**Kick-off: six-axis arc welding robot arm**

Small fabrication shops that make gates, frames and trailers can't find enough welders. They buy from a catalogue, have no integrator, and do their own upkeep. We want a floor-mounted six-axis MIG/MAG robot for them, with its wire feeder and spool on board. We plan 200 a year. It is a middle-priced product: cost matters, but not before sound seams.

**Work**
- Payload 6 kg at the tool flange, its centre of mass up to 100 mm beyond the flange and 50 mm off its axis.
- Reach 1.41 m from the base's axis to the wrist's centre.
- At least 150° each way about the base, and 180° each way about the torch's own axis.
- At least 150°/s on the three main axes and 300°/s on the other three.
- Repeatability ±0.1 mm.
- The front of the arm must work between side walls 250 mm apart.

**It must fit**
- Floor: four M16 anchors on a 300 mm square. The base and its cable sockets stay within 400 × 500 mm.
- Tool flange: Ø55 spigot, Ø45 recess, six M4 on a 62 mm circle, one 4 H7 pin hole.
- Torch: air-cooled, 350 A. Its 16 mm cable has a 38 mm connector and may not bend tighter than 80 mm. The customer changes it without taking the arm apart.
- Wire: 1.2 mm, on 15 kg D300 spools.
- Supply: 220 V from a separate cabinet, 3.75 kW of motors in all.

**Limits**
- 220 kg at most with a full spool.
- Arm and drives to IP54, among spatter and grinding dust.
- ISO 10218-1: it holds its pose without power, and the main axes are stopped mechanically if the control fails.

We have milling, turning and an assembly hall. Foundries, sheet-metal shops, moulders, gear cutters, printers, coaters and the usual drive and bearing dealers are within reach.

## Design

## What the arm has to hold

The worst static case is the arm stretched level with 6 kg on it. With estimated link masses, J2 holds (14 × 0.29 + 31 × 0.58 + 10 × 0.99 + 3 × 1.3 + 6 × 1.48) × 9.81 ≈ 440 N m. The 31 kg is the elbow with the feeder. J3 holds (10 × 0.42 + 3 × 0.72 + 6 × 0.91) × 9.81 ≈ 120 N m, since the feeder behind its axis roughly balances the elbow box in front. J5 holds (6 × 0.236 + 3 × 0.08) × 9.81 ≈ 16 N m with the tool level, and J4 some 3 N m more, since the forearm's own weight lies off its axis.

The lengths follow from the reach. The shoulder stands 160 mm forward, the lower arm is 570 long, and the forearm is 650 long and 200 above J3: 160 + 570 + √(200² + 650²) = 1,410 mm.

## Where cable, spool and motors go

| Choice | Taken | Alternative | Why it loses |
|---|---|---|---|
| Torch cable | through J4 and J6, 40 mm clear | beside the forearm | An 80 mm bend makes a loop 2 × 80 + 16 = 176 mm wide, too much between walls 250 apart, and the torch's turn winds it up |
| Spool | on the turret | on the elbow | 15.7 kg × 9.81 × 0.57 m adds 88 N m to J2 |
| J3 motor | at the elbow | at the shoulder, with rods | Its 3.2 kg cost J2 only 18 N m; rods need more bearings and limit travel |
| J1 motor | 100 mm off the axis, hollow reducer | on the axis | Thirteen leads would wrap round a Ø322 turret through 330°, about 930 mm of loose loop |
| J6 motor | in the forearm | on the wrist | A 102 mm motor would stand beside the Ø110 drum, close to the work |
| Lower arm | aluminium | ductile iron | About 10.6 kg becomes 28 kg, 50 N m more on J2 |

The feeder sits behind the elbow, in line with J4, so the torch cable runs straight into the forearm.

## Six drives against their loads

| Axis | Static load, N m | Reduction | Rated / peak, N m | Speed |
|---|---|---|---|---|
| J1 | none | 103 | 490 / 1,225 | 174°/s |
| J2 | 440 | 102 | 600 / 1,500 | 175°/s |
| J3 | 120 | 126 | 240 / 610 | 185°/s |
| J4 | 19 | 107 | 26 / 110 | 330°/s |
| J5 | 16 | 96 | 20 / 43 | 360°/s |
| J6 | 3 | 83 | 17 / 50 | 410°/s |

J1 to J3 get cycloidal reducers, which carry the links on their own bearings. Their ratings set the limit, not the motors: at J2, 8.3 N m × 102 = 847 N m. J1 has to accelerate about 75 kg m² (estimate): 1,225 / 75 = 16 rad/s², so full speed takes 0.2 s.

J4 to J6 get strain-wave units: J4 and J6 because they need large bores, J5 because it must fit inside one arm of the fork. The drag of such units counts. J4 gives (0.64 × 60/28 − 0.85) × 50 = 26 N m.

## Links that carry the peaks

The lower arm is a closed box about 95 × 98 mm at its waist, with a 10 mm wall. J2's peak gives 1.5 × 10⁶ × 49 / (3.6 × 10⁶) = 20 MPa at the waist, against a yield of some 165 MPa for sand-cast A356-T6; the window edges and fatigue are still to be calculated. Steel rings under the carrier screws' heads spread their preload on the aluminium. A second bearing, 100 × 125 mm, supports the J4 hub near the forearm. Two 5 mm dowels take J5's peak into the wrist: 43 / (2 × 0.016) = 1.3 kN each.

## A clear way through a driven wrist

J4's reducer has a 65 mm bore. A guard tube of 60 mm bore turns in it with the forearm, and inside that lies a 43/40 mm sleeve for the torch cable. The 8.5 mm ring between them takes the 7 and 6 mm leads of the wrist motors and an earth wire. At J6 the tube is one piece with the tool flange. The 38 mm connector passes both.

Both wrist motors lie in the forearm, with a belt on each side. J5's belt drives its reducer. J6's belt drives a shaft on the J5 axis, a mitre pair, then spur gears of 18 and 50 teeth. J6 therefore turns when J5 does, and the controller corrects it.

## Stopping a runaway

All six motors have brakes. Stops on J1 to J3 stand 2° past the software limits. J1 has a Ø24 pin under the turret, which meets a lug in the base with 1,225 / 0.124 = 9.9 kN. In a runaway it bends at about 20 kN and is replaced. If the drive still pushes, the arm's 346 J take 346 / (20 − 9.9) = 34 mm; whether the pin stands that and stays on the lug must be worked out before release. J2 and J3 have steel blocks that run between polyurethane buffers. J3's case screws enter aluminium, so four dowels take the stop's load: 1,220 / (4 × 0.061) = 5 kN each.

## Materials and processes at 200 a year

| Pieces | Material | Process | What it asks of the shape |
|---|---|---|---|
| Base | cast iron | sand casting, milling | one core, 9 mm drum wall |
| Turret | ductile iron | sand casting, milling | parted on its middle plane |
| Lower arm, elbow, forearm, wrist, torch bracket, wrist belt covers | aluminium A356 | sand casting, milling | 1.2° draft; 3 mm stock on links, 2 mm on covers |
| J1 hood, J2 cap, J4 belt cover | PC-ABS V0 | injection moulding | 3 mm wall, 1° draft, steel sleeves under screws |
| Pulleys, J4 hub, tubes, collar, cap, cartridge, adapter, torch clamp | aluminium 6061-T6 | turning, milling, sawn tube | seats in one chucking |
| Shafts, spacer, tool flange, stop pin and blocks | steel C45 | turning, milling | plain steps |
| J1 and J6 pinions, J6 gear | 16MnCr5 | hobbing, case-hardening | room for the hob |
| Plates and brackets; bolt rings | S235; S355 | laser, bending | flat blanks |
| Feeder tray and hood | DC01 | laser or punch, bending | 2 and 1.2 mm sheet |
| Gaskets | NBR, foam | laser | flat bands |
| Battery holder; board | PA12; FR4 | powder printing; etching | open cell slots |

Die casting would need a tool for each link, which 200 a year won't repay. Motors, reducers, bearings, belts, mitre gears, seals, connectors, torch, wire drive and spool holder are bought.

## Leads from floor to wrist

Two sockets of different size on the base keep power and signals apart, so their plugs can't be swapped. A clip under the deck grips all thirteen leads and keeps J1's twist off the pins. They rise through J1's 48 mm tube. Those for the elbow and beyond loop past J2 and J3 in a 36 mm conduit. The wrist's leads part at two connectors on the elbow. The wire's liner stands in a free 1.9 m arch from spool to feeder.

## Assembly and upkeep

1. Bolt the J1 reducer under the turret, set both on the base, and bolt the carrier from below.
2. Fit the J1 and J2 drives, then the lower arm.
3. Build the elbow with J3, J4 and its hub on the bench; bolt it to the arm.
4. Bolt on the forearm, lay its leads, and fit the sleeve and J4 cover.
5. Slide the finished wrist into the fork; fit the J5 reducer from one side and the J6 cartridge from the other.
6. Fit wrist motors, belts, covers, tool flange, torch, feeder and spool; close the base with its connector plate.

J1's grease drains through a plug in the base's side with the robot standing. A hatch on the forearm gives access to the wrist motors' plugs.

## Check against the brief

| Target | Verdict |
|---|---|
| 6 kg at the stated offsets | met on static torque; J5 is closest, 16 of 20 N m |
| Reach 1.41 m | met, 1,410 mm |
| Base and torch turn | met, ±165° and ±205° |
| Speeds | met, 174°/s and 330°/s at the slowest |
| Repeatability ±0.1 mm | to be tested |
| Walls 250 mm apart | met with the forearm level, 218 mm over the belt covers. When J4 rolls it midway between the walls, each is 125 mm from J4's axis: met up to 130 mm behind the wrist's centre, where the covers are bevelled and their flanges reach √(92² + 82.5²) = 124 mm; a plain edge would reach √(103² + 69²) + 6 = 130 mm. Missed further back, where the J5 belt alone stands √(98.5² + 87²) = 131 mm off at its motor, and a cover's upper edge √(103² + 90²) + 6 = 143 mm. There the motors, belts and covers must move nearer J4's axis, unless the buyer, still to be asked, needs only the front part between the walls; the 1 mm left in front doesn't yet allow for casting tolerance |
| Anchors, tool flange, 350 A torch, 1.2 mm wire on a D300 spool | met |
| Base within 400 × 500 mm | met, 340 × 451 mm with socket latches |
| Cable bend 80 mm | missed as drawn: 85 mm arcs over the fork, but 72 mm where the cable enters the wrist; to be tested over J5's travel. Before release the way from fork to wrist must be redrawn in arcs of at least 80 mm, which may take a higher arch or some of J5's travel |
| Torch cable change | not shown: 40 mm clear through J4 and J6 for 38, and the feeder's rubber grommet is 38 and gives, but the connector can't pass the 36 mm conduit round the cable, which must be specified as split lengthwise |
| 220 V, 3.75 kW | met, 2 × 1.3 + 0.75 + 0.2 + 2 × 0.1 |
| 220 kg | met by estimate, 180 kg |
| IP54 | to be tested; the J1 hood is open at its leads, over a motor sealed to IP65 |
| ISO 10218-1 | brakes and stops provided; to be tested. J2's brake must hold 440 / 102 = 4.3 N m; the brakes' torques aren't specified yet |
| Middle price | not costed |

The model still lacks these changes due before release: wider cable arcs from fork to wrist, a split torch conduit, specified brake torques, limits on J4 to J6 and, unless the buyer waives it, a slimmer forearm at the motors.

Weak spots:
- J4 to J6 have only software limits, so a runaway there can wring the torch cable; they need hard stops, or limit switches that cut the drives.
- J3's dowels have 0.15 mm of play in the case, so its zero is checked after a run into the stop.
- J2 and J3 can together bring the torch onto the turret; the controller must fence them.
- The stretched arm's first mode is estimated at 9 Hz, which may limit fast weaving; the highest sound weaving frequency must be measured and set in the controller.

design.py (build123d, millimetres) builds the pieces and their assembly, and ends with product, the parts list, where each made piece names the folder of its shop programs. Its other words: bodies: what moves as one, the first standing still; joins: how the copies of a body hold; joints: a tree, each at 0 in the pose drawn; couples: gears, screws, belts and cables; cables: drawn only; order: each copy with the way it comes from, and how far; show: about six seconds of the product at work; stands: false if it is held, hung or bolted down; mounted: what a wall, door or bench holds; yearly: how many are made in a year; spec: the ratings, loads, sizes and flows of such a product; drives: what moves each axis; tools: tool points with their payload. Part 1 of 6:

FILE: design.py
"""Six-axis arc welding robot: 6 kg payload, 1.41 m reach, hollow wrist, with wire feeder, spool and torch."""

import math
from bisect import bisect
from functools import cache
from itertools import accumulate
from typing import NamedTuple

from build123d import *


# ---- Axes. The arm reaches toward -y; J2, J3 and J5 lie along x.
SHOULDER_OUT, SHOULDER_UP = 160, 430
ARM_LENGTH, ELBOW_UP, FORE_LENGTH = 570, 200, 650
ARM_LEAN, FORE_ROLL = 8, 3
SHOULDER = Pos(0, -SHOULDER_OUT, SHOULDER_UP)
ARM = SHOULDER * Rot(ARM_LEAN, 0, 0)
ELBOW = Pos((ARM * Pos(0, 0, ARM_LENGTH)).position)
FORE = ELBOW * Pos(0, 0, ELBOW_UP) * Rot(0, FORE_ROLL, 0)
WRIST = FORE * Pos(0, -FORE_LENGTH, 0)

# ---- Shop sizes
DRAFT, STOCK, LEAD = 1.2, 3, 0.5  # degrees on castings; machining stock; lead-in chamfer
PITCH = {2: 0.4, 3: 0.5, 4: 0.7, 5: 0.8, 6: 1, 8: 1.25, 10: 1.5, 12: 1.75, 16: 1.5}  # M16 is the fine thread of glands and panel sockets
TAP_DRILL = {2: 1.6, 3: 2.5, 4: 3.3, 5: 4.2, 6: 5, 8: 6.8, 10: 8.5, 12: 10.2, 16: 14.5}
CLEAR = {2: 2.4, 3: 3.4, 4: 4.5, 5: 5.5, 6: 6.6, 8: 9, 10: 11, 12: 13.5}
CAP_HEAD = {2: (3.8, 1.5), 3: (5.5, 2.5), 4: (7, 3), 5: (8.5, 4), 6: (10, 5), 8: (13, 6), 10: (16, 8), 12: (18, 10)}  # ISO 4762: head, key
POINT = 140  # drills' point angle
FIT, SLIP, PRESS = 0.04, 0.02, 0.01  # a spigot is this much under its seat; a shaft under its hubs and rings; a pressed ring is this tight
DOWEL_FLOAT = 0.5  # a dowel's slot lets it stand this far in or out


class Holes(NamedTuple):
    """Like holes that go into a face. kind: "drill", "tap" (d is the thread), "ream" or "flat" (a counterbore)."""
    face: Plane
    at: list
    d: float
    depth: float
    kind: str = "drill"
    through: bool = False

    @property
    def drilled(self):
        """How deep the drill's full diameter goes."""
        return self.depth + (0 if self.through else {"tap": 3 * PITCH.get(self.d, 0), "ream": 2}.get(self.kind, 0))

    def places(self, lift=0):
        return [Location(self.face) * Pos(u, v, lift) for u, v in self.at]


class Seat(NamedTuple):
    """A round seat or bore that goes into a face, with a lead-in."""
    face: Plane
    d: float
    depth: float
    lead: float = LEAD


MARK_WIDE = 4


class Mark(NamedTuple):
    """A slot between two points of a face. A zero slot is milled with the joint's seat; at zero, one key drops into the slots of both links."""
    face: Plane
    path: list
    depth: float
    wide: float = MARK_WIDE


def side(x, way, y=0, z=0):
    """A face that looks along x; on it, u is way * y and v is z."""
    return Plane((x, y, z), x_dir=(0, way, 0), z_dir=(way, 0, 0))


def end(y, way, x=0, z=0):
    """A face that looks along y; on it, u is -way * x and v is z."""
    return Plane((x, y, z), x_dir=(-way, 0, 0), z_dir=(0, way, 0))


def level(z, way=1, x=0, y=0):
    """A face that looks up or down; on it, u is x and v is way * y."""
    return Plane((x, y, z), x_dir=(1, 0, 0), z_dir=(0, 0, way))


def polar(r, angle):
    return r * math.cos(math.radians(angle)), r * math.sin(math.radians(angle))


def ring(pcd, count, first=0):
    return [polar(pcd / 2, first + 360 * k / count) for k in range(count)]


def triples(pcd, step):
    """Nine bolts in three groups, between a cycloidal reducer's cranks."""
    return [polar(pcd / 2, group + k * step) for group in (90, 210, 330) for k in (-1, 0, 1)]


def grid(across, along, u=0, v=0):
    return [(u + a * across / 2, v + b * along / 2) for a, b in ((-1, -1), (1, -1), (1, 1), (-1, 1))]


def lean(length):
    """What the draft takes off over this length."""
    return abs(length) * math.tan(math.radians(DRAFT))


# ---- Features
def outline(points, on=Plane.XY):
    """A sketch through points (u, v), or (u, v, radius) for a rounded corner."""
    with BuildSketch() as sketch:
        with BuildLine():
            Polyline(*[p[:2] for p in points], close=True)
        make_face()
        for p in points:
            if len(p) > 2:
                fillet(sketch.vertices().sort_by_distance((p[0], p[1], 0))[0], p[2])
    flat = sketch.face()
    return on * (flat if flat.normal_at().Z > 0 else -flat)


def rounded_rect(on, width, height, radius, u=0, v=0):
    return outline([(*p, radius) for p in grid(width, height, u, v)], on)


def disc(on, d, u=0, v=0):
    return on * Pos(u, v) * Face(Wire.make_circle(d / 2))


def teardrop(on, big, small, apart):
    """Two circles, the small one `apart` along v, and their tangents."""
    slant = math.degrees(math.asin((big - small) / apart))
    (u0, v0), (u1, v1), way = polar(big, slant), polar(small, slant), math.copysign(1, apart)
    with BuildSketch() as sketch:
        with BuildLine():
            ThreePointArc((-u0, v0), (0, -way * big), (u0, v0))
            Line((u0, v0), (u1, apart + v1))
            ThreePointArc((u1, apart + v1), (0, apart + way * small), (-u1, apart + v1))
            Line((-u1, apart + v1), (-u0, v0))
        make_face()
    flat = sketch.face()
    return on * (flat if flat.normal_at().Z > 0 else -flat)


def turned(profile, on=Plane.XY, mode=Mode.ADD):
    """Revolves a profile (r, z) about the face's normal."""
    return revolve(outline(profile, Plane(on.origin, on.x_dir, -on.y_dir)), Axis(on.origin, on.z_dir), mode=mode)


def steps(*rounds, bore=0):
    """The profile of a stepped round piece: (d, from, to) for each step."""
    outside = [p for d, a, b in rounds for p in ((d / 2, a), (d / 2, b))]
    return [(bore / 2, rounds[0][1]), *outside, (bore / 2, rounds[-1][2])]


def drafted(sketch, below, above, mode=Mode.ADD):
    """Extrudes a sketch on the parting plane to both sides, with draft."""
    for reach in (above, -below):
        extrude(sketch, abs(reach), dir=sketch.normal_at() * math.copysign(1, reach), taper=DRAFT, mode=mode)


def face_off(on, width, height=None, deep=2 * STOCK):
    """Takes the stock off a face: a round patch, or a square one."""
    extrude(outline(grid(width, height), on) if height else disc(on, width), deep, mode=Mode.SUBTRACT)


def bore(*seats):
    for s in seats:
        mouth = [(s.d / 2, -s.lead), (s.d / 2 + s.lead, 0)] if s.lead else [(s.d / 2, 0)]
        turned([(0, -s.depth), (s.d / 2, -s.depth), *mouth, (0, 0)], s.face, Mode.SUBTRACT)


def drill(*patterns):
    for h in patterns:
        r = (TAP_DRILL[h.d] if h.kind == "tap" else h.d - 0.2 * (h.kind == "ream")) / 2
        tip = 0 if h.through or h.kind == "flat" else r / math.tan(math.radians(POINT / 2))
        below = [(0, -h.drilled - tip), (r, -h.drilled), (r, -h.depth)] if h.drilled > h.depth else [(0, -h.depth - tip)]
        tool = Solid.revolve(outline([*below, (h.d / 2, -h.depth), (h.d / 2, 0), (0, 0)], Plane.XZ), 360, Axis.Z)
        add([place * tool for place in h.places()], mode=Mode.SUBTRACT)


def slot_outline(mark):
    (u0, v0), (u1, v1) = mark.path
    return mark.face * slot(math.dist(*mark.path), mark.wide, (u0 + u1) / 2, (v0 + v1) / 2, math.degrees(math.atan2(v1 - v0, u1 - u0)))


def slots(*marks):
    for m in marks:
        extrude(slot_outline(m), m.depth, dir=-m.face.z_dir, mode=Mode.SUBTRACT)


def reamed(face, at, d, depth, through=False):
    return Holes(face, at, d, depth, "ream", through)


def dowel_slot(face, at, d, depth):
    """A dowel beside a pilot only sets the angle, so it stands in a slot that points at the axis."""
    r, angle = math.hypot(*at), math.degrees(math.atan2(at[1], at[0]))
    return Mark(face, [polar(r + way * DOWEL_FLOAT, angle) for way in (-1, 1)], depth, d + SLIP)


def tapped(face, at, thread, depth, through=False):
    return Holes(face, at, thread, depth, "tap", through)


def passing(face, at, thread, depth):
    return Holes(face, at, CLEAR[thread], depth, "drill", True)


# ---- Flowing bodies, lofted through rows (x, y0, y1, z0, z1, n) and parted at z = 0
def section(x, y0, y1, z0, z1, n, slope):
    """The outline across X at x; n: 2 an ellipse, 6 nearly square. Both halves lean in from the parting."""
    y, half, edges = (y0 + y1) / 2, (y1 - y0) / 2, []
    for high in (z1, z0):
        inward = min(slope * abs(high), 0.6 * half)
        turns = [k * math.pi / 400 for k in range(401)]
        rise = [abs(math.sin(t)) ** (2 / n) if 0 < k < 400 else 0 for k, t in enumerate(turns)]
        fine = [Vector(x, y + (half - inward * r) * math.copysign(abs(math.cos(t)) ** (2 / n), math.cos(t)), high * r) for t, r in zip(turns, rise)]
        run = [0, *accumulate((b - a).length for a, b in zip(fine, fine[1:]))]
        spots = [(bisect(run, s := run[-1] * k / 12) - 1, s) for k in range(1, 12)]
        points = [fine[0], *(fine[i] + (fine[i + 1] - fine[i]) * ((s - run[i]) / (run[i + 1] - run[i])) for i, s in spots), fine[-1]]
        ways = [Vector(0, -inward, way * high).normalized() * (run[-1] / 12) for way in (1, -1)]
        edges.append(Edge.make_spline(points, ways, parameters=list(range(13)), scale=False))
    return Wire(edges)


def even(rows):
    """Rows at even steps, on curves that pass through the given ones and never overshoot them."""
    lengths = [math.hypot(b[0] - a[0], max(abs(v - u) for u, v in zip(a[1:5], b[1:5]))) for a, b in zip(rows, rows[1:])]
    rates = [[(v - u) / h for u, v in zip(a, b)] for a, b, h in zip(rows, rows[1:], lengths)]
    slopes = [rates[0], *([2 * p * q / (p + q) if p * q > 0 else 0 for p, q in zip(a, b)] for a, b in zip(rates, rates[1:])), rates[-1]]
    out, count = [], min(max(round(sum(lengths) / 20), 12), 40)
    for i in range(count):
        s, k = i * sum(lengths) / (count - 1), 0
        while k < len(lengths) - 1 and s > lengths[k]:
            s, k = s - lengths[k], k + 1
        t, h = s / lengths[k], lengths[k]
        out.append([(1 + 2 * t) * (1 - t) ** 2 * a + t * (1 - t) ** 2 * h * p + t * t * (3 - 2 * t) * b + t * t * (t - 1) * h * q for a, b, p, q in zip(rows[k], rows[k + 1], slopes[k], slopes[k + 1])])
    return out


def flowing(rows, at, wall=0):
    """A smooth solid through the rows; with a wall, the room inside it. at: where X, Y and Z lie."""
    rows = even([(x, y0 + wall, y1 - wall, z0 + wall, z1 - wall, n) for x, y0, y1, z0, z1, n in rows])
    return Solid.make_loft([at * section(*r, math.tan(math.radians(2))) for r in rows])


def barrel_end(x, radius, y_centre, y_tip, n, way):
    """Rows that close a body round an axis along Y at x, while its faces run from y_centre to y_tip."""
    rows = []
    for angle in (20, 38, 54, 67, 77, 84):
        half, out = polar(radius, angle)
        rows.append((x + way * out, *(a + (b - a) * out / radius for a, b in zip(y_centre, y_tip)), -half, half, n))
    return rows[::way]


# ---- Bought drives. Each lies along z, with its mounting face at z = 0 and its output toward +z.
class Motor(NamedTuple):
    """An AC servo with brake and absolute encoder, on a standard square flange."""
    frame: int
    spigot: int
    pcd: int
    screw: int
    flange: int
    shaft: int
    shaft_length: int
    key: int
    stator: int  # lengths behind the mounting face
    brake: int
    length: int
    aside: int  # how far its sockets stand off the middle of their side

    @property
    def bolts(self):
        return ring(self.pcd, 4, 45)


class Reducer(NamedTuple):
    """A cycloidal or strain-wave unit with its own output bearing."""
    flange_d: int
    flange: int
    spigot_d: int
    spigot: int
    nose_d: int  # the case, in front of its flange
    nose: int
    output_d: int
    output: int
    bolts: list
    screw: int
    output_bolts: list
    output_screw: int
    dowel: tuple


MOTOR_130 = Motor(130, 110, 145, 8, 12, 22, 55, 6, 112, 148, 180, 14)  # J1 and J2
MOTOR_80 = Motor(80, 70, 90, 6, 8, 19, 35, 6, 85, 122, 150, 14)  # J3
MOTOR_60 = Motor(60, 50, 70, 5, 7, 14, 30, 5, 50, 78, 100, -5)  # J4
MOTOR_40 = Motor(40, 30, 46, 4, 5, 8, 25, 3, 52, 82, 102, 0)  # J5 and J6
MOTOR_SPIGOT = 3
J1_UNIT = Reducer(222, 20, 182, 6, 180, 50, 160, 64, ring(204, 8, 22.5), 8, ring(125, 8, 22.5), 10, (-62, 0))  # size 50C
J2_UNIT = Reducer(183, 16, 154, 22, 150, 28, 130, 41, ring(168, 12, 0), 8, triples(96, 26), 12, (0, -48))  # size 60N
J3_UNIT = Reducer(133, 14, 112, 18, 108, 26, 94, 38, ring(122, 12, 0), 5, triples(68, 28), 8, (0, -34))  # size 25N
J4_UNIT = Reducer(134, 12, 114, 0, 114, 40, 96, 54, ring(124, 12, 15), 5, ring(84, 10, 18), 5, (42, 0))  # large bore
J5_UNIT = Reducer(78, 10, 62, 0, 62, 22, 44, 27, ring(70, 8, 22.5), 3, ring(28, 6, 0), 4, ())  # size 17
FLANGE_PCD = 62
J6_UNIT = Reducer(110, 21, 90, 12, 0, 21, 70, 24, ring(100, 12, 0), 5, [polar(FLANGE_PCD / 2, pair + k) for pair in (30, 150, 210, 330) for k in (-10, 10)], 3, (0, FLANGE_PCD / 2))  # large bore
J4_UNIT_BORE, J6_UNIT_BORE = 65, 43
DOWEL_D, DOWEL_LENGTH = 6, 16
# Two dowels carry J5's peak of 43 Nm without the screws' friction: 1.35 kN each, which is 68 MPa in shear and 45 MPa on the wrist's holes.
J5_DOWEL, J5_DOWELS = (5, 12), ring(32, 2, 30)
PLUG_THREAD = 8  # grease plugs
COVER_GASKET, COVER_LIFT = 1, 0.8  # the rubber gaskets under the metal covers, free and squeezed
FOAM_GASKET, FOAM_LIFT = 2, 1.4  # the closed-cell EPDM sponge under the moulded covers, likewise
LEAD_D = {"main": 8, "power": 7, "encoder": 6}  # screened robot leads: the power of J1 to J3, that of J4 to J6, and the encoders

# ---- Base
FOOT, FOOT_HIGH, ANCHOR_SQUARE, ANCHOR_D, JACK_APART = 340, 20, 300, 18, 260  # 4 x M16 on a 300 square
DRUM_R, DRUM_TOP, DRUM_WALL, BASE_PARTING = 157, 207, 9, 18
DECK_UNDER, DECK_TOP, BASE_BOSS, BASE_BOSS_UNDER, BASE_BOSS_R = 129, 141, 150, 126, 92
BOX_WIDE, BOX_TOP, BOX_BACK = 232, 140, 235  # connector box
BOX_MOUTH, BOX_MID = (196, 88), 79
TUBE1_D, TUBE1_BORE = 56, 48  # guard tube through J1
DISC_UNDER = DRUM_TOP + 3
J1_AT = level(DISC_UNDER, -1)
J1_SEAT_Z = DISC_UNDER - J1_UNIT.output
# The J1 stop is a steel pin under the turret's front, with a sleeve on its end that meets a lug in the back of the base at 167 degrees.
# It bears the drive's peak torque (10 kN) elastically. In a runaway it bends at about 20 kN, takes the arm's 340 J in some 17 mm, and is renewed.
STOP1_R, STOP1_D, STOP1_SOCKET, STOP1_OUT, STOP1_SLEEVE = 124, 24, 26, 58, (32, 24)
STOP1_LUG_WIDE, STOP1_LUG_R, STOP1_LUG_TOP = 24, (104, 148), 179
RIM_SEAL = (292, 4, 4)  # the lip seal between drum and turret: its seat's d and depth, its wall
CLIP_Y, CLIP_BOLT_X, CLIP_BORE, CLIP_DROP, CLIP_TAB = 115, 27, 27, 17, 2  # the harness's clip under the deck squeezes its thirteen leads, and keeps J1's twist off the sockets' pins
BUSH_D, BUSH_LONG = 24, 10  # split rubber inserts that seal the leads where they pass a casting
BUSH_HOLES = {2: [(LEAD_D["main"], 0, -4), (LEAD_D["encoder"], 0, 4)],  # by the number of leads: d, u, v
              4: [(LEAD_D[kind], *p) for kind, p in zip(("encoder", "power", "power", "encoder"), ring(13, 4, 45))]}
BASE_UNDER, BASE_BACK = level(BASE_BOSS_UNDER, -1), end(BOX_BACK, 1, z=BOX_MID)
BASE_SEAT = Seat(level(BASE_BOSS), J1_UNIT.output_d, BASE_BOSS - J1_SEAT_Z)
BASE_TUBE_SEAT = Seat(BASE_UNDER, TUBE1_D, J1_SEAT_Z - BASE_BOSS_UNDER)
BASE_ANCHORS = Holes(level(0, -1), grid(ANCHOR_SQUARE, ANCHOR_SQUARE), ANCHOR_D, FOOT_HIGH, through=True)
BASE_JACKS = tapped(level(0, -1), grid(JACK_APART, ANCHOR_SQUARE), 10, FOOT_HIGH, True)
BASE_SPOTS = Holes(level(FOOT_HIGH), BASE_ANCHORS.at, 28, 2, "flat")
BASE_BOLTS = passing(BASE_UNDER, J1_UNIT.output_bolts, J1_UNIT.output_screw, BASE_TUBE_SEAT.depth)
BASE_TUBE_TAPS = tapped(BASE_UNDER, ring(72, 4, 45), 4, 10)
BASE_DOWEL = dowel_slot(level(J1_SEAT_Z), J1_UNIT.dowel, DOWEL_D, DOWEL_LENGTH / 2)
BASE_CLIP_TAP = tapped(level(DECK_UNDER, -1, y=CLIP_Y), [(CLIP_BOLT_X, 0)], 6, DECK_TOP - DECK_UNDER, True)
BASE_EARTH_TAP = tapped(BASE_UNDER, [polar(65, 225)], 5, 11)
BASE_FIXTURE_TAPS = tapped(level(DECK_TOP), ring(240, 4, 45), PLUG_THREAD, DECK_TOP - DECK_UNDER, True)  # they hold it on the mill, and are then plugged
# J1's grease goes in on top of the turret and leaves at the bottom: through the carrier into a gallery under it, and along a drilling in a rib of the deck to a plug in the drum.
J1_GREASE_WAYS, J1_WAY_D, DRAIN_Z, DRAIN_THREAD, DRAIN_RIB = ring(94, 3), 8, 137.5, 10, (24, 147)  # the rib's width and top
BASE_GALLERY = Seat(level(J1_SEAT_Z), 104, 3, 0)
BASE_SUMP = Holes(BASE_GALLERY.face.offset(-BASE_GALLERY.depth), J1_GREASE_WAYS[:1], DRAIN_THREAD, J1_SEAT_Z - BASE_GALLERY.depth - DRAIN_Z + DRAIN_THREAD / 2)
BASE_DRAIN_TAP = tapped(side(DRUM_R - 2, 1, z=DRAIN_Z), [(0, 0)], DRAIN_THREAD, 14)
BASE_DRAIN = Holes(BASE_DRAIN_TAP.face, [(0, 0)], TAP_DRILL[DRAIN_THREAD], DRUM_R - 2 - J1_GREASE_WAYS[0][0])
BASE_RIM_SEAT = Seat(level(DRUM_TOP), *RIM_SEAL[:2])
BASE_MARK = Mark(level(DRUM_TOP), [(0, -152), (0, -160)], 4)  # J1
BASE_PLATE_TAPS = tapped(BASE_BACK, [*grid(214, 102), (30, -51), (30, 51)], 5, 11)

# ---- Turret
DISC_R, DISC_TOP, HUMP_R, HUMP_TOP = 161, 224, 138, 256
BARREL_R, BARREL_BORE_R, BARREL_LEFT, BARREL_RIGHT = 98, 88, -95, 98
J2_FACE, J2_MOTOR_FACE, J2_WALL = -77, -18, 14
J1_MODULE, J1_PINION, J1_WHEEL = 2, 24, 76
J1_MOTOR_Y, J1_MOTOR_Z, J1_PAD = J1_MODULE * (J1_PINION + J1_WHEEL) / 2, 280, (176, 148)
J1_GEAR_Z, J1_GEAR_WIDE, GEAR_ROOM_R, GEAR_ROOM_TOP = 222, 16, 84, 241
BEARING1, NECK_FLOOR = (70, 85, 7), 260  # the centre gear's upper bearing
NECK_AT = Plane((0, 0, 0), x_dir=(0, 0, 1), z_dir=(-1, 0, 0))  # rows: z, y from, y to, -x from, -x to
NECK = [(218, -150, 62, -124, 120, 2.3), (240, -142, 48, -108, 100, 2.4), (270, -148, 29, -96, 86, 2.7), (310, -176, 10, -89, 80, 3), (360, -214, -26, -86, 78, 3.2), (425, -238, -84, -86, 78, 3.2)]
NECK_WALL = 9
OUTLET_X, OUTLET_Y, OUTLET_Z, OUTLET_D = -100, -34, 286, 34  # where the harness leaves
ZERO_PAD = (26, 34, 7)  # along the axis, round it, high
ZERO_GROOVE = (4, 2)  # wide, deep
J2_AT, J2_MOTOR_AT = side(J2_FACE, -1, -SHOULDER_OUT, SHOULDER_UP), side(J2_MOTOR_FACE, -1, -SHOULDER_OUT, SHOULDER_UP)
J1_MOTOR_AT, J1_PAD_FACE = level(J1_MOTOR_Z, -1, y=J1_MOTOR_Y), level(J1_MOTOR_Z, y=J1_MOTOR_Y)
BARREL_MOUTH, BARREL_END = side(BARREL_LEFT, -1, -SHOULDER_OUT, SHOULDER_UP), side(BARREL_RIGHT, 1, -SHOULDER_OUT, SHOULDER_UP)
BARREL_FLOOR, OUTLET_FACE = side(J2_MOTOR_FACE, 1, -SHOULDER_OUT, SHOULDER_UP), side(OUTLET_X, -1, OUTLET_Y, OUTLET_Z)
SEAL1, SEAL2, SEAL3 = (TUBE1_D, 72, 8), (38, 55, 8), (32, 47, 7)  # oil seals: shaft, bore, width
TURRET_J1_SEAT = Seat(J1_AT, J1_UNIT.spigot_d, J1_UNIT.spigot + 1)
TURRET_BEARING_SEAT = Seat(level(GEAR_ROOM_TOP, -1), BEARING1[1] + SLIP, BEARING1[2])  # the outer ring slides in, and is bonded against creeping
TURRET_BEARING_RELIEF = Seat(TURRET_BEARING_SEAT.face.offset(-BEARING1[2]), BEARING1[1] - 6, 1, 0)
TURRET_SEAL_SEAT = Seat(TURRET_BEARING_RELIEF.face.offset(-TURRET_BEARING_RELIEF.depth), SEAL1[1], SEAL1[2])
TURRET_J1_TAPS = tapped(J1_AT, J1_UNIT.bolts, J1_UNIT.screw, 18)
TURRET_MOTOR1_SEAT = Seat(J1_PAD_FACE, MOTOR_130.spigot, MOTOR_SPIGOT + 1)
TURRET_PINION_ROOM = Seat(J1_PAD_FACE, 58, J1_MOTOR_Z - J1_GEAR_Z + 3, 0)
TURRET_MOTOR1_TAPS = tapped(J1_PAD_FACE, MOTOR_130.bolts, MOTOR_130.screw, 16)
TURRET_HOOD_TAPS = tapped(J1_PAD_FACE, [(-80, -42), (-80, 42), (80, 42)], 5, 10)
TURRET_J2_RECESS = Seat(BARREL_MOUTH, J2_UNIT.flange_d + 1, J2_FACE - BARREL_LEFT)
TURRET_J2_SEAT = Seat(J2_AT, J2_UNIT.spigot_d, J2_UNIT.spigot + 2)
TURRET_J2_TAPS = tapped(J2_AT, J2_UNIT.bolts, J2_UNIT.screw, 18)
TURRET_MOTOR2_SEAT = Seat(BARREL_FLOOR, MOTOR_130.spigot, MOTOR_SPIGOT + 1)
TURRET_SEAL2_SEAT = Seat(side(J2_MOTOR_FACE - J2_WALL - STOCK, -1, -SHOULDER_OUT, SHOULDER_UP), SEAL2[1], SEAL2[2])
TURRET_GEAR2_BORE = Seat(TURRET_SEAL2_SEAT.face, SEAL2[0] + 6, J2_WALL + STOCK, 0)  # it leaves the seal a shoulder
TURRET_MOTOR2_TAPS = tapped(BARREL_FLOOR, MOTOR_130.bolts, MOTOR_130.screw, 15)
TURRET_CAP_TAPS = tapped(BARREL_END, ring(184, 4, 0), 4, 10)
TURRET_OUTLET = Seat(OUTLET_FACE, OUTLET_D, 48, 0)
FITTING_BOLTS = grid(40, 40)
TURRET_OUTLET_TAPS = tapped(OUTLET_FACE, FITTING_BOLTS, 4, 9)
TURRET_LEAD_FACE = Plane((50, 7.7, 300), x_dir=(*polar(1, 158), 0), z_dir=(*polar(1, 68), math.tan(math.radians(24))))  # square to the neck's wall
TURRET_LEAD_HOLE = Holes(TURRET_LEAD_FACE, [(0, 0)], BUSH_D, 14, through=True)  # J1 motor leads
TURRET_STOP_SOCKET = reamed(J1_AT, [(0, STOP1_R)], STOP1_D, STOP1_SOCKET)
TAB_OUT, TAB_WIDE = DISC_R + 10, 40  # the zero tab on the disc's front
TURRET_TAB_TAPS = tapped(end(-TAB_OUT, -1, z=DISC_UNDER + 10), [(-8, 0), (8, 0)], 6, 10)
TURRET_MARK1 = Mark(J1_AT, [(0, 153), (0, TAB_OUT + 4)], 3)
TURRET_MARK2 = Mark(BARREL_MOUTH, [(BARREL_R + 4, 0), (BARREL_R + 12, 0)], 12)
SPOOL_PAD_X = J1_PAD[0] / 2 + 2
TURRET_SPOOL_TAPS = tapped(side(SPOOL_PAD_X, 1, J1_MOTOR_Y + 6, 264), [(-30, 0), (0, 0), (30, 0)], 8, 17)
TURRET_J2_GREASE = tapped(level(SHOULDER_UP + BARREL_R, x=-48.5, y=-SHOULDER_OUT), [(0, 0)], PLUG_THREAD, 26, True)
TURRET_J1_GREASE = tapped(level(J1_MOTOR_Z, x=-73, y=J1_MOTOR_Y - 64), [(0, 0)], PLUG_THREAD, J1_MOTOR_Z - GEAR_ROOM_TOP + 4, True)
NOTCH_AT, NOTCH_SIZE, NOTCH_DEEP = side(BARREL_LEFT, -1, -82, 238), (38, 24, 6.5), 32  # in the hump's left side: wide, high, corner
TURRET_EYE_TAP = tapped(J1_AT, [(-107, 78)], 12, NOTCH_AT.origin.Z - NOTCH_SIZE[1] / 2 - DISC_UNDER, True)  # in the notch's floor, for a lifting eye; a screw blanks it
TURRET_LIFT_TAPS = tapped(level(DISC_TOP + 1), [polar(153, a) for a in (170, 10, 135, 45, 232, 308)], 8, DISC_TOP + 1 - DISC_UNDER, True)  # the front pair is for transport brackets; the other four hold it on the mill

# ---- Lower arm: origin on J2, z toward J3
ARM_AT = Plane((0, 0, 0), x_dir=(0, 0, 1), z_dir=(0, 1, 0))  # rows: z, x from, x to, y from, y to
ARM_HUB2_R, ARM_HUB3_R, SEAM, ELBOW_SEAM = 96, 79, 1, -65
ARM_ROWS = [*barrel_end(0, 99, (-200, -106), (-164, -108), 5, -1), (0, -200, -106, -99, 99, 5), (60, -217, -112, -86, 86, 5), (120, -230, -128, -68, 68, 5), (180, -237, -138, -57, 57, 4.5), (245, -239, -143, -51, 51, 4.5),
            (305, -236, -141, -49, 49, 4.5), (365, -230, -133, -50, 50, 4.5), (425, -217, -120, -55, 55, 4.5), (480, -198, -100, -65, 65, 5), (530, -177, -82, -77, 77, 5), (ARM_LENGTH, -162, -77, -82, 82, 5),
            *barrel_end(ARM_LENGTH, 82, (-162, -77), (-141, -78), 5, 1)]
ARM_ROOM_N = 6  # the room is squarer than the skin, which keeps the wall even round the shank's corners
ARM_ROOM = [(92, -224, -126, -72, 72, 4), *((*row[:5], ARM_ROOM_N) for row in ARM_ROWS[8:14]), (486, -195, -102, -64, 64, 4)]
ARM_WALL = 10
ARM_FLOOR2, ARM_FLOOR3 = -136, -102  # under the bolts' heads
ARM_WINDOW2, ARM_WINDOW3 = (66, 34, 104), (52, 32, -82)  # big radius, small radius, apart
ARM_FACE2, ARM_FACE3 = side(BARREL_LEFT - SEAM, 1), side(ELBOW_SEAM - SEAM, 1, z=ARM_LENGTH)
J3_FACE = -48
ARM_SEAT2_X, ARM_SEAT3_X = J2_FACE - J2_UNIT.output, J3_FACE - J3_UNIT.output
ARM_RECESS2, ARM_RECESS3 = Seat(ARM_FACE2, J2_UNIT.flange_d + 1, 10), Seat(ARM_FACE3, J3_UNIT.flange_d + 3, 10)
ARM_SEAT2 = Seat(ARM_FACE2.offset(-ARM_RECESS2.depth), J2_UNIT.output_d, ARM_FACE2.origin.X - ARM_RECESS2.depth - ARM_SEAT2_X)
ARM_SEAT3 = Seat(ARM_FACE3.offset(-ARM_RECESS3.depth), J3_UNIT.output_d, ARM_FACE3.origin.X - ARM_RECESS3.depth - ARM_SEAT3_X)
ARM_BOLTS2 = passing(side(ARM_FLOOR2, -1), J2_UNIT.output_bolts, J2_UNIT.output_screw, ARM_SEAT2_X - ARM_FLOOR2)
ARM_BOLTS3 = passing(side(ARM_FLOOR3, -1, z=ARM_LENGTH), J3_UNIT.output_bolts, J3_UNIT.output_screw, ARM_SEAT3_X - ARM_FLOOR3)
# A steel ring under each circle of heads spreads their preload: 60 kN on 420 mm2 at J2 and 27 kN on 230 at J3, against 290 MPa that A356-T6 bears.
BOLT_RING = {"J2": (72, 122, 5), "J3": (48, 88, 4)}  # bore, outside, thick
ARM_BEDS = {"J2": ARM_BOLTS2.face.offset(2), "J3": ARM_BOLTS3.face.offset(2)}  # the cast floors, in which the rings' beds are milled 2 deep
ARM_MARKS = {axis: Mark(face, [(-r - 3, 0), (-r - 11, 0)], 11) for axis, face, r in (("J2", ARM_FACE2, ARM_HUB2_R), ("J3", ARM_FACE3, ARM_HUB3_R))}
ARM_DOWEL2 = dowel_slot(side(ARM_SEAT2_X, 1), J2_UNIT.dowel, DOWEL_D, DOWEL_LENGTH / 2)
ARM_DOWEL3 = dowel_slot(side(ARM_SEAT3_X, 1, z=ARM_LENGTH), J3_UNIT.dowel, DOWEL_D, DOWEL_LENGTH / 2)
ARM_PADS = [(168, -238, -242, 56), (420, -226, -218, 52)]  # pads for a dress pack: z, x of the top's lower and upper edge, width
ARM_PAD_TAPS = tapped(side(-243, -1), [(u, pad[0]) for pad in ARM_PADS for u in (-14, 14)], 6, 45, True)  # free, for the user's hose clamps
ARM_CLAMP_TAPS = tapped(side(-204, -1, z=470), [(-36, 0), (36, 0)], 5, 17, True)  # free, beside the upper window
ARM_GREASE = [tapped(side(ARM_SEAT2_X, 1), [(0, 0)], PLUG_THREAD, ARM_BOLTS2.depth + 2, True), tapped(side(ARM_SEAT3_X, 1, z=ARM_LENGTH), [(0, 0)], PLUG_THREAD, ARM_BOLTS3.depth + 2, True)]
J1_RANGE, J2_RANGE, J3_RANGE = (-165, 165), (-75, 135), (-85, 85)  # from the zero pose; forward and down are positive
OVERRUN = 2  # the hard stops stand this far past the software limits


class StopArc(NamedTuple):
    """An arc with round ends: a stop block, or the track in the arm's hub in which it runs."""
    face: Plane
    radius: float
    wide: float
    depth: float
    start: float
    sweep: float

    def ends(self):
        return [polar(self.radius, angle) for angle in (self.start, self.start + self.sweep)]


# A block stands on three neighbouring bolts of the reducer's case, and reaches past the others' heads. Two hardened dowels (ISO 8734) pass through block and case into the casting.
# They shear at 78 kN (J2) and 30 kN (J3); a runaway, which crushes the buffers until the track's end stops the block, brings 50 and 20 kN, and the drives' peak torque 18 and 10 kN.
# The J3 case has two more, since its screws go into aluminium and, tightened to 7 Nm, hold only the drive's peak: the four carry the stop's 1220 Nm without friction, at 5 kN each and 83 MPa on the elbow's holes.
STOP_HIGH, STOP_SCREWS, CASE_STEP = 25, 3, 30
STOP_SPAN = (STOP_SCREWS - 1) * CASE_STEP
STOP_BOLT = {"J2": 7, "J3": 2}  # the first of the three
STOP_ANGLE = {axis: CASE_STEP * k + STOP_SPAN / 2 for axis, k in STOP_BOLT.items()}
STOP_DOWEL, CASE_DOWEL, DOWEL_SUNK = {"J2": (8, 50), "J3": (5, 40)}, (5, 24), {"J2": 16, "J3": 12}  # d, long; how deep they stand in the casting
PIN_TIGHT, PIN_PLAY = 0.02, 0.15  # their holes are reamed this much under size in the castings, and over size in the cases, which sit on their spigots
STOP_BLOCK = {axis: StopArc(Plane.XY, math.hypot(*unit.bolts[0]), wide, STOP_HIGH, -STOP_SPAN / 2, STOP_SPAN) for axis, unit, wide in (("J2", J2_UNIT, 14), ("J3", J3_UNIT, 10.5))}
CASE_PINS = {axis: [polar(STOP_BLOCK[axis].radius, STOP_ANGLE[axis] + pair + k * CASE_STEP / 2) for pair in pairs for k in (-1, 1)] for axis, pairs in (("J2", [0]), ("J3", [0, 180]))}  # the stop's pair first
TURRET_J2_PINS = reamed(J2_AT, CASE_PINS["J2"], STOP_DOWEL["J2"][0] - PIN_TIGHT, DOWEL_SUNK["J2"])
BUFFER = {"J2": (16, 24), "J3": (12, 20)}  # polyurethane, two in a row in each end of a track: d, long


def stop_track(axis, face, radius, depth, low, high):
    d = BUFFER[axis][0]
    past = OVERRUN + STOP_SPAN / 2 + math.degrees((STOP_BLOCK[axis].wide + 3 * d) / 2 / radius)
    return StopArc(face, radius, d + 0.5, depth, 180 - STOP_ANGLE[axis] + low - past, high - low + 2 * past)


ARM_TRACK2, ARM_TRACK3 = stop_track("J2", ARM_FACE2, 83.5, 31, -J2_RANGE[1], -J2_RANGE[0]), stop_track("J3", ARM_FACE3, 61, 27, *J3_RANGE)

# ---- Elbow: origin on J3
ELBOW_LEFT, ELBOW_RIGHT, ELBOW_FRONT, ELBOW_BACK, ELBOW_TOP = -128, 85, -192, -78, 262
ELBOW_CHIN = [(ELBOW_FRONT, 98), (-169, 72), (-149, 49)]  # the slanted face under the front wall: y, z
RIB_LEFT, RIB_RIGHT, RIB_WALL, J3_MOTOR_FACE = -48, 12, 10, 20
BOSS4_R, BOSS4_FRONT, RING4_R, ELBOW_WALL, ELBOW_RIM = 81, -228, 71, 8, 12
CREST_FRONT, CREST_STEPS = -104, [(48, 287), (84, 277)]  # the stepped flange on top of the rear wall: how far left it runs, and its top
EAR_FRONT, EAR_TOP = -88, 276  # beyond a notch, the rear wall rises to an ear at the left corner
FEEDER_PAD_Z, FEEDER_PAD_FRONT, FEEDER_PAD_BACK = 92, -24, 30
J4_BACK, BEARING4, SEAL4 = -90, (100, 125, 13), (100, 125, 12)
BELT_PITCH, BELT_WIDE, BELT_THICK, PITCH_LINE = 5, 9, 1.6, 0.57  # HTD 5M
J4_TEETH, J4_MOTOR_ANGLE, J4_CENTRES = (28, 60), 219, 112.1  # a 450 belt
J4_MOTOR_X, J4_MOTOR_Z = polar(J4_CENTRES, J4_MOTOR_ANGLE)[0], ELBOW_UP + polar(J4_CENTRES, J4_MOTOR_ANGLE)[1]
J3_AT, J3_MOTOR_AT, J4_AT = side(J3_FACE, -1), side(J3_MOTOR_FACE, -1), end(J4_BACK, -1, z=ELBOW_UP)
J4_MOTOR_AT = end(ELBOW_BACK, 1, J4_MOTOR_X, J4_MOTOR_Z)
ELBOW_REAR, ELBOW_NOSE, ELBOW_SIDE = end(ELBOW_BACK, 1, z=ELBOW_UP), end(BOSS4_FRONT, -1, z=ELBOW_UP), side(ELBOW_LEFT, -1)
ELBOW_J3_RECESS = Seat(side(ELBOW_SEAM, -1), J3_UNIT.flange_d + 1, J3_FACE - ELBOW_SEAM)
ELBOW_J3_SEAT = Seat(J3_AT, J3_UNIT.spigot_d, J3_UNIT.spigot + 2)
ELBOW_J3_TAPS = tapped(J3_AT, J3_UNIT.bolts, J3_UNIT.screw, 13)
ELBOW_J3_PINS = reamed(J3_AT, CASE_PINS["J3"], STOP_DOWEL["J3"][0] - PIN_TIGHT, DOWEL_SUNK["J3"])
ELBOW_MOTOR3_SEAT = Seat(side(J3_MOTOR_FACE, 1), MOTOR_80.spigot, MOTOR_SPIGOT + 1)
ELBOW_SEAL3_SEAT = Seat(side(-2, -1), SEAL3[1], SEAL3[2])
ELBOW_GEAR3_BORE = Seat(ELBOW_SEAL3_SEAT.face, SEAL3[0] + 6, J3_MOTOR_FACE + 2, 0)  # it leaves the seal a shoulder
ELBOW_MOTOR3_TAPS = tapped(side(J3_MOTOR_FACE, 1), MOTOR_80.bolts, MOTOR_80.screw, 14)
ELBOW_J4_RECESS = Seat(ELBOW_REAR, J4_UNIT.flange_d + 1, ELBOW_BACK - J4_BACK + J4_UNIT.flange)
ELBOW_J4_SEAT = Seat(ELBOW_REAR.offset(-ELBOW_J4_RECESS.depth), J4_UNIT.nose_d, J4_UNIT.nose - J4_UNIT.flange + 2)
ELBOW_J4_TAPS = tapped(ELBOW_J4_SEAT.face, J4_UNIT.bolts, J4_UNIT.screw, 15)
ELBOW_BEARING_SEAT = Seat(ELBOW_NOSE, BEARING4[1] - PRESS, BEARING4[2] + SEAL4[2] + 1)
ELBOW_BEARING_RELIEF = Seat(ELBOW_NOSE.offset(-ELBOW_BEARING_SEAT.depth), J4_UNIT.nose_d + 1, 2, 0)
J4_PLATE_BOLTS = [(22, 40), (-12, 40), (10, -40), (-10, -40)]
ELBOW_MOTOR4_TAPS = tapped(J4_MOTOR_AT, J4_PLATE_BOLTS, 5, 12, True)
ELBOW_COVER_TAPS = tapped(ELBOW_REAR, [*(polar(75, a) for a in (15, 90, 165, 240)), (10, -84), (57.5, -114), (119, -114), (118, -12)], 4, 10)
ELBOW_SOCKET_TAPS = tapped(ELBOW_REAR, [(96, 16), (108, 38)], 16, 14, True)  # the wrist's power and encoder sockets
ELBOW_EARTH_TAP = tapped(ELBOW_REAR, [(-68, -78)], 5, 12, True)
ELBOW_MARK3 = Mark(ELBOW_J3_RECESS.face, [(ARM_HUB3_R + 4, 0), (ARM_HUB3_R + 11, 0)], 8)
ELBOW_MARK4 = Mark(ELBOW_NOSE, [(0, BOSS4_R - 3), (0, BOSS4_R + 4)], 8)
ELBOW_NOTCH = [Mark(ELBOW_REAR, [(u, 86), (89.5, 67.5)], ELBOW_BACK - EAR_FRONT, 12) for u in (89.5, 101)]
ELBOW_DIMPLE = Holes(side(-BOSS4_R, -1, BOSS4_FRONT + 4, ELBOW_UP), [(0, 0)], 4, 3)
ELBOW_CHIN_HOLE = Holes(level(ELBOW_CHIN[2][1] + 0.8, -1, 50, -112), [(0, 0)], BUSH_D, 12, through=True)  # J3 leads
ELBOW_SIDE_TAPS = tapped(ELBOW_SIDE, [*((u, v) for u in (184.5, 84) for v in (252, 175)), (184.5, 110), (160, 79.5), (100, 79.5)], 4, 10)
ELBOW_FEEDER_TAPS = tapped(level(FEEDER_PAD_Z, x=(RIB_LEFT + RIB_RIGHT) / 2, y=6), grid(34, 32), 8, 19)
ELBOW_GREASE = tapped(end(ARM_HUB3_R + 1, 1, x=-18), [(0, 0)], PLUG_THREAD, 30, True)
ELBOW_REAR_LOW = 98  # the rear face is machined above this, and left of the ribs
ELBOW_FIXTURE_TAPS = tapped(side(ELBOW_RIGHT, 1), [(-170, 120), (-100, 120), (-100, 94), (-156, 94)], PLUG_THREAD, ELBOW_WALL, True)  # they hold it on the mill, and are then plugged

# ---- Forearm: origin on J4 above J3
FORE_BACK, FORE_HALF, FORE_DRUM_R, FORE_WALL, FORE_FLOOR = -243, 86, 55, 8, -262
COVER_TOP = [(-270, 100), (-440, 98), (-621, 49)]  # the belt case's edges, as arcs through y, z
COVER_BOTTOM = [(-270, 11), (-445, 4), (-616, -44)]
THROAT_AT = Plane((0, 0, 0), x_dir=(0, -1, 0), z_dir=(-1, 0, 0))  # rows: -y, z from, z to, -x from, -x to
THROAT = [(-FORE_BACK - STOCK, -72, 72, -72, 72, 2), (275, -70, 71, -73, 73, 2.05), (330, -56, 66, -76, 76, 2.5), (400, -40, 58, -79, 79, 3.2), (480, -29, 48, -81, 81, 4.2), (585, -26, 36, -82, 82, 5)]
SLOT_HALF, SLOT_BACK, FORK_ROOT, FORK_NEAR, FORK_FAR = 46, -272, -472, -62, 68
DRUM_FACE, CAST_ROOM = -46, 3  # the drum's inner face stays as cast, and the wrist turns this far from it
FORK_PAD, FORK_SPOT = 60, 66  # the far ear has a pad on its inside, which is faced for the wrist's boss
MOTOR_BAY = (-278, -460, 49, 93, 72)  # y from, y to, z from, z to, half width
MOTOR_TROUGH = (48, 76, 2)  # in the bay's cast floor, under each motor: wide, long, deep
# A hatch over the bay lets a hand reach the four plugs, which are pulled before a motor is drawn.
HATCH_AT, HATCH_SIZE, HATCH_MOUTH, HATCH_THICK, HATCH_SCREWS_APART = level(101, y=-341), (136, 110, 7), (114, 88, 9), 3, (125, 99)  # wide, long, corner
HATCH_SEAT = [HATCH_SIZE[0] + 4, HATCH_SIZE[1] + 4, HATCH_SIZE[2] + 2]
FORE_HATCH_TAPS = tapped(HATCH_AT, [(a * HATCH_SCREWS_APART[0] / 2, b * HATCH_SCREWS_APART[1] / 2) for a in (-1, 0, 1) for b in (-1, 0, 1) if a or b], 4, HATCH_AT.origin.Z - MOTOR_BAY[3], True)
J5_TEETH, J6_TEETH, WRIST_MOTOR_Z, WRIST_MOTOR_X, PLATE_THICK = (20, 24), (20, 20), 70, 78, 4
J5_CENTRES, J6_CENTRES = 265, 325  # belts of 640 and 750
J5_MOTOR_Y, J6_MOTOR_Y = (math.sqrt(c**2 - WRIST_MOTOR_Z**2) - FORE_LENGTH for c in (J5_CENTRES, J6_CENTRES))
J5_MOTOR_AT, J6_MOTOR_AT = side(-WRIST_MOTOR_X, -1, J5_MOTOR_Y, WRIST_MOTOR_Z), side(WRIST_MOTOR_X, 1, J6_MOTOR_Y, WRIST_MOTOR_Z)
WRIST_PLATE, WRIST_PLATE_BOLTS, MOTOR_WINDOW = (84, 46), grid(68, 28), (54, 42)
FORE_NEAR, FORE_FAR, FORE_REAR = side(-FORE_HALF, -1, -FORE_LENGTH), side(FORE_HALF, 1, -FORE_LENGTH), end(FORE_BACK, 1)
J5_AT, CARTRIDGE_D, CARTRIDGE_FLANGE, CARTRIDGE_BOLTS = side(-68, 1, -FORE_LENGTH), 44, (70, 10), ring(57, 4, 45)
TUBE4_D, TUBE4_BORE, FORE_PILOT = 63, 60, (74, 3)  # guard tube through J4
# The torch cable has a sleeve of its own inside the guard tube. The wrist's leads and the earth wire lie in the 8.5 ring between the two, and each passes a slot of the collar that carries the sleeve.
TORCH_WAY = 40  # clear through J4 and J6, for the torch cable with its 38 connector on
SLEEVE4_D, SLEEVE4_LONG, COLLAR_FLANGE, COLLAR_SPIGOT = 43, 261, (76, 4), (62, 15)
COLLAR_BOLTS, COLLAR_SLOTS, COLLAR_SLOT_WIDE, COLLAR_SLOT_R = [polar(34.5, a) for a in (60, 240, 330)], range(102, 199, 24), 8, 26.5
RING4_LEADS = 26.2  # the radius on which the leads lie in that ring
FORE_J5_RECESS = Seat(FORE_NEAR, J5_UNIT.flange_d + 4, FORE_HALF + J5_AT.origin.X + J5_UNIT.flange)
FORE_J5_SEAT = Seat(FORE_NEAR.offset(-FORE_J5_RECESS.depth), J5_UNIT.nose_d, FORE_HALF - FORE_J5_RECESS.depth + DRUM_FACE)
FORE_J5_TAPS = tapped(FORE_J5_SEAT.face, J5_UNIT.bolts, J5_UNIT.screw, 8)
FORE_CARTRIDGE_RECESS = Seat(FORE_FAR, CARTRIDGE_FLANGE[0] + 2, CARTRIDGE_FLANGE[1])
FORE_CARTRIDGE_SEAT = Seat(FORE_FAR.offset(-CARTRIDGE_FLANGE[1]), CARTRIDGE_D, FORE_HALF - CARTRIDGE_FLANGE[1] - FORK_FAR)
FORE_CARTRIDGE_TAPS = tapped(FORE_CARTRIDGE_SEAT.face, CARTRIDGE_BOLTS, 4, 8, True)
FORE_PILOT_SEAT = Seat(FORE_REAR, FORE_PILOT[0], FORE_PILOT[1] + 1)
FORE_BORE = Seat(FORE_REAR, COLLAR_SPIGOT[0], FORE_BACK - FORE_FLOOR + STOCK, 0)
FORE_BOLTS = passing(FORE_REAR, [p for p in ring(88, 10) if p[1] < MOTOR_BAY[2] - FORE_WALL], 6, FORE_BACK - FORE_FLOOR)  # the bay's floor leaves no room for the top two

FORE_COLLAR_TAPS = tapped(FORE_REAR.offset(-FORE_PILOT_SEAT.depth), [(-u, v) for u, v in COLLAR_BOLTS], 3, FORE_BOLTS.depth - FORE_PILOT_SEAT.depth, True)
FORE_BACKFACE_D = 100
COVER_BOLTS = [(-274, 16), (-274, 96), (-449, 95), (-447, 5), (-642, 54), (-642, -54)]  # y, z
COVER_LUG_R, COVER_FLANGE, COVER_HIGH, COVER_WALL, COVER_SLOPE, COVER_STOCK = 6, 5, 22, 4, 20, 2
COVER_BEVEL = (123, -520)  # in front of this y the covers' domes stay within this radius of the J4 axis, so that the rolled forearm fits between walls 250 apart
FORE_COVER_TAPS = {way: tapped(side(way * FORE_HALF, way), [(way * y, z) for y, z in COVER_BOLTS], 4, 10) for way in (-1, 1)}
FORE_LUG_HOLES = Holes(side(FORE_HALF, 1), COVER_BOLTS[-2:], TAP_DRILL[4], FORE_HALF - FORK_FAR, through=True)  # the far ear is thin, and these go right through it
FORE_PLATE_TAPS = [tapped(at, WRIST_PLATE_BOLTS, 4, 11, True) for at in (J5_MOTOR_AT, J6_MOTOR_AT)]
FORE_LEAD_HOLE = (-42, -318)  # x, y: the wrist motors' leads
FORE_EARTH_TAP = tapped(level(MOTOR_BAY[2] - FORE_WALL, -1, 30, -362), [(0, 0)], 5, FORE_WALL, True)  # in the roof of the cable's way
FORE_DOWEL = reamed(FORE_REAR, [(0, 60)], DOWEL_D, DOWEL_LENGTH / 2)
FORE_MARK5 = Mark(FORE_NEAR, [(FORE_DRUM_R + 1.5, 0), (FORE_DRUM_R + 8, 0)], 16)

# ---- Wrist: origin on J5
WRIST_R, WRIST_DECK, WRIST_UNDER, GEAR_ROOF = 55, -68, -100, -74
CROWN_R, CROWN_TOP = 51, -62  # the step on the drum, from which the ears rise
J6_MODULE, J6_PINION, J6_WHEEL, MITRE_TEETH = 1, 18, 50, 16
J6_SHAFT_X = J6_MODULE * (J6_PINION + J6_WHEEL) / 2
EAR_AT = Plane((0, 0, 0), x_dir=(0, 0, 1), z_dir=(0, 1, 0))  # rows: z, x from, x to, y from, y to
NEAR_EAR = [(-72, -47, -29, -29, 29, 6), (-35, -47, -29, -29, 29, 6), (0, -47, -29, -29, 29, 6), *barrel_end(0, 29, (-47, -29), (-47, -29), 6, 1)]
FAR_EAR = [(-72, 21.5, 49, -37, 37, 2.6), (-40, 21.5, 48, -35, 35, 2.8), (0, 21.5, 47, -32, 32, 3.2), *barrel_end(0, 32, (21.5, 47), (24, 43), 3.2, 1)]
EAR_FACE, EAR_BOSS_R, EAR_BOSS_END = DRUM_FACE + CAST_ROOM, 27, FORK_FAR - SEAM
BEARING5, BEARING_688, BEARING_698, SHAFT_SEAL = (30, 42, 7), (8, 16, 5), (8, 19, 6), (8, 14, 4)
MITRE_BACK, MITRE_TIP_D, MITRE_ROOM_D = 15, 16.4, 17  # a mitre gear passes the shoulder of its 698 bearing, which is bored to the bearing's abutment
TUBE6_D, X_RING, X_GROOVE = TORCH_WAY + 2, 1.78, (45.2, 2.2)  # the flange's guard tube, the cord of the X-ring round it, and that ring's groove: d, wide
J6_AT = level(WRIST_UNDER, -1)
WRIST_J5_SEAT = Seat(side(EAR_FACE, -1), J5_UNIT.output_d, J5_AT.origin.X + J5_UNIT.output - EAR_FACE)
WRIST_J5_TAPS = tapped(WRIST_J5_SEAT.face.offset(-WRIST_J5_SEAT.depth), J5_UNIT.output_bolts, J5_UNIT.output_screw, 13, True)
WRIST_J5_PINS = reamed(WRIST_J5_TAPS.face, J5_DOWELS, J5_DOWEL[0], J5_DOWEL[1] / 2 + 0.5)
WRIST_BEARING_SEAT = Seat(side(EAR_BOSS_END, 1), BEARING5[1] - PRESS, BEARING5[2])
WRIST_NOSE_ROOM = Seat(side(EAR_BOSS_END, 1), 34, 9, 0)
WRIST_CROSS_SEAT = Seat(WRIST_NOSE_ROOM.face.offset(-WRIST_NOSE_ROOM.depth), BEARING_698[1] - PRESS, EAR_BOSS_END - WRIST_NOSE_ROOM.depth - J6_SHAFT_X - MITRE_BACK)
CIRCLIP_D, CIRCLIP_THICK, CIRCLIP_GROOVE = 20, 1, 1.1  # DIN 472 for a bore of 19; it takes the cross shaft's thrust
CIRCLIP_FACE = side(J6_SHAFT_X + MITRE_BACK + BEARING_698[2], 1)
WRIST_LOCK_TAP = tapped(side(49, 1, z=-44), [(0, 0)], 4, 6.5, True)  # its screw holds the upright shaft's spacer
WRIST_MITRE_ROOM = Holes(WRIST_NOSE_ROOM.face, [(0, 0)], MITRE_ROOM_D, EAR_BOSS_END - J6_SHAFT_X + 4)
WRIST_J6_SEAT = Seat(J6_AT, J6_UNIT.spigot_d, J6_UNIT.spigot + 0.5)
WRIST_GEAR_ROOM = Seat(J6_AT, 56, GEAR_ROOF - WRIST_UNDER, 0)
WRIST_PINION_ROOM = Seat(level(WRIST_UNDER, -1, J6_SHAFT_X), 21.5, WRIST_GEAR_ROOM.depth, 0)
# The upright shaft's bearings slide up a guide bore. Only the upper one's last 6 are a press; it is pushed home on its shoulder through the outer rings and their spacer, before the pinion goes on.
WRIST_SHAFT_GUIDE = Seat(level(GEAR_ROOF, -1, J6_SHAFT_X), BEARING_698[1] + SLIP, -GEAR_ROOF - MITRE_BACK - BEARING_698[2], 0.3)
WRIST_SHAFT_SEAT = Seat(WRIST_SHAFT_GUIDE.face.offset(-WRIST_SHAFT_GUIDE.depth), BEARING_698[1] - PRESS, BEARING_698[2], 0)
WRIST_SHAFT_ROOM = Holes(WRIST_SHAFT_GUIDE.face, [(0, 0)], MITRE_ROOM_D, -GEAR_ROOF - 2)
WRIST_TUBE_BORE = Seat(level(GEAR_ROOF, -1), TUBE6_D + 0.3, CROWN_TOP - GEAR_ROOF + 3)
X_GROOVE_FACE = WRIST_TUBE_BORE.face.offset(-4)
WRIST_MARK5 = Mark(side(-WRIST_R, -1), [(0, WRIST_DECK + 4), (0, WRIST_DECK - 8)], 2)
WRIST_DIMPLE = Holes(WRIST_J5_SEAT.face, [(-13, -58)], 3, 3)
MARK6_ANGLE = 105  # at the back, between two screws
WRIST_MARK6 = Mark(J6_AT, [polar(WRIST_R + r, -MARK6_ANGLE) for r in (-1, 4)], 8)
WRIST_J6_TAPS = tapped(J6_AT, J6_UNIT.bolts, J6_UNIT.screw, 16)

# ---- Tool flange and torch, in the wrist's frame. The flange has the class's 55 spigot, 45 recess and six M4, 7 deep, and a 4 H7 pin hole.
FLANGE_D, FLANGE_TOP, FLANGE_FACE, FLANGE_SPIGOT, FLANGE_RECESS = 70, WRIST_UNDER - J6_UNIT.output, -131, (55, 3), (45, 4)
ADAPTER_D, ADAPTER_BORE, BRACKET_TOP, BRACKET_UNDER = 72, TORCH_WAY, -143, -156
BRACKET_ARM, CLAMP_Z, CLAMP_HALF, CLAMP_GAP, CLAMP_FRONT, TORCH_D = (22, 35), (-257, -223), 22, 1, -21, 28
CLAMP_LONG = CLAMP_Z[1] - CLAMP_Z[0] + 4
JAW_END_CUT = (19, 10)  # the bracket's jaw is milled to the clamp's length, to go between the torch's collars: deep, wide
NECK_D, NECK_BEND_Z, NECK_RADIUS, NECK_ANGLE = 18, -400, 70, 30
TENON, TENON_PLAY = (10, 2.5), 0.15  # across the bracket's top, in a slot of the adapter: wide, high; how much narrower it is than the slot
TOOL_DOWEL, TOOL_DOWEL_AT, TOOL_DOWEL_TOP = (4, 24), (0, FLANGE_PCD / 2), FLANGE_TOP - 1  # through flange and adapter into the bracket
FLANGE_DOWEL, TORCH_DOWEL = (3, 10), (4, 10)  # between reducer and flange; between the bracket's saddle and the torch
TENON_TOP = level(BRACKET_TOP + TENON[1])
BRACKET_HOLES = passing(TENON_TOP, [polar(FLANGE_PCD / 2, a) for a in (150, 210, 270, 330, 30)], 4, BRACKET_TOP + TENON[1] - BRACKET_UNDER + 1)
BRACKET_DOWEL = reamed(TENON_TOP, [TOOL_DOWEL_AT], TOOL_DOWEL[0], TENON_TOP.origin.Z - TOOL_DOWEL_TOP + TOOL_DOWEL[1])
SADDLE_DOWEL = reamed(end(TORCH_D / 2 - 0.5, -1, z=sum(CLAMP_Z) / 2), [(0, 0)], TORCH_DOWEL[0], 7)
BRACKET_SPOTS = Holes(level(BRACKET_UNDER - 1, -1), [(u, -v) for u, v in BRACKET_HOLES.at], 8, 2, "flat")
BRACKET_BORE = Seat(TENON_TOP, ADAPTER_BORE, BRACKET_TOP + TENON[1] - BRACKET_UNDER + 2, 0)
BRACKET_SADDLE = Seat(level(CLAMP_Z[0] - 3, -1), TORCH_D, CLAMP_Z[1] - CLAMP_Z[0] + 6, 0)
BRACKET_TAPS = tapped(end(CLAMP_GAP, -1, z=sum(CLAMP_Z) / 2), grid(35, 22), 4, 13)
BRACKET_JAW_ENDS = [Mark(BRACKET_TAPS.face, [(u * (CLAMP_HALF + JAW_END_CUT[1]), v * (CLAMP_LONG + JAW_END_CUT[1]) / 2) for u in (-1, 1)], *JAW_END_CUT) for v in (-1, 1)]

# ---- Wire feeder, in the elbow's frame, and spool, on the turret
FEEDER_X, FEEDER_Y, FEEDER_TOP, FEEDER_BEVEL, HOOD_EDGE = (-163, 47), (60, 270), 300, 24, 122
BRACKET_THICK, TRAY_THICK, HOOD_THICK, TRAY_RIM = 8, 2, 1.2, 138
TRAY_FLOOR = FEEDER_PAD_Z + BRACKET_THICK
LOUVRE, LOUVRE_ROWS, LOUVRE_COLUMNS = (44, 10, 4), range(152, 258, 17), (103, 165, 227)
DRIVE_BOLTS = grid(106, 130, -29, 165)
HOOD_BOLTS = [(y, 130) for y in (74, 243)]
SPOOL_Y, SPOOL_Z, SPOOL_X, SPOOL_D, SPOOL_WIDE, SPOOL_BORE = 375, 390, 202, 300, 100, 52  # a D300 spool
SPOOL_PLATE, GUIDE_AT = 8, (252, 515, 615)
SPOOL_ARM_X, CRANK_Y = J3_MOTOR_FACE + MOTOR_80.length + 6, 182  # the bracket is cranked outboard of the J3 motor, which sweeps past it when J2 leans back
SPOOL_AT = side(SPOOL_ARM_X + SPOOL_PLATE, 1, SPOOL_Y, SPOOL_Z)
SPOOL_BOLTS = ring(56, 3, 30)
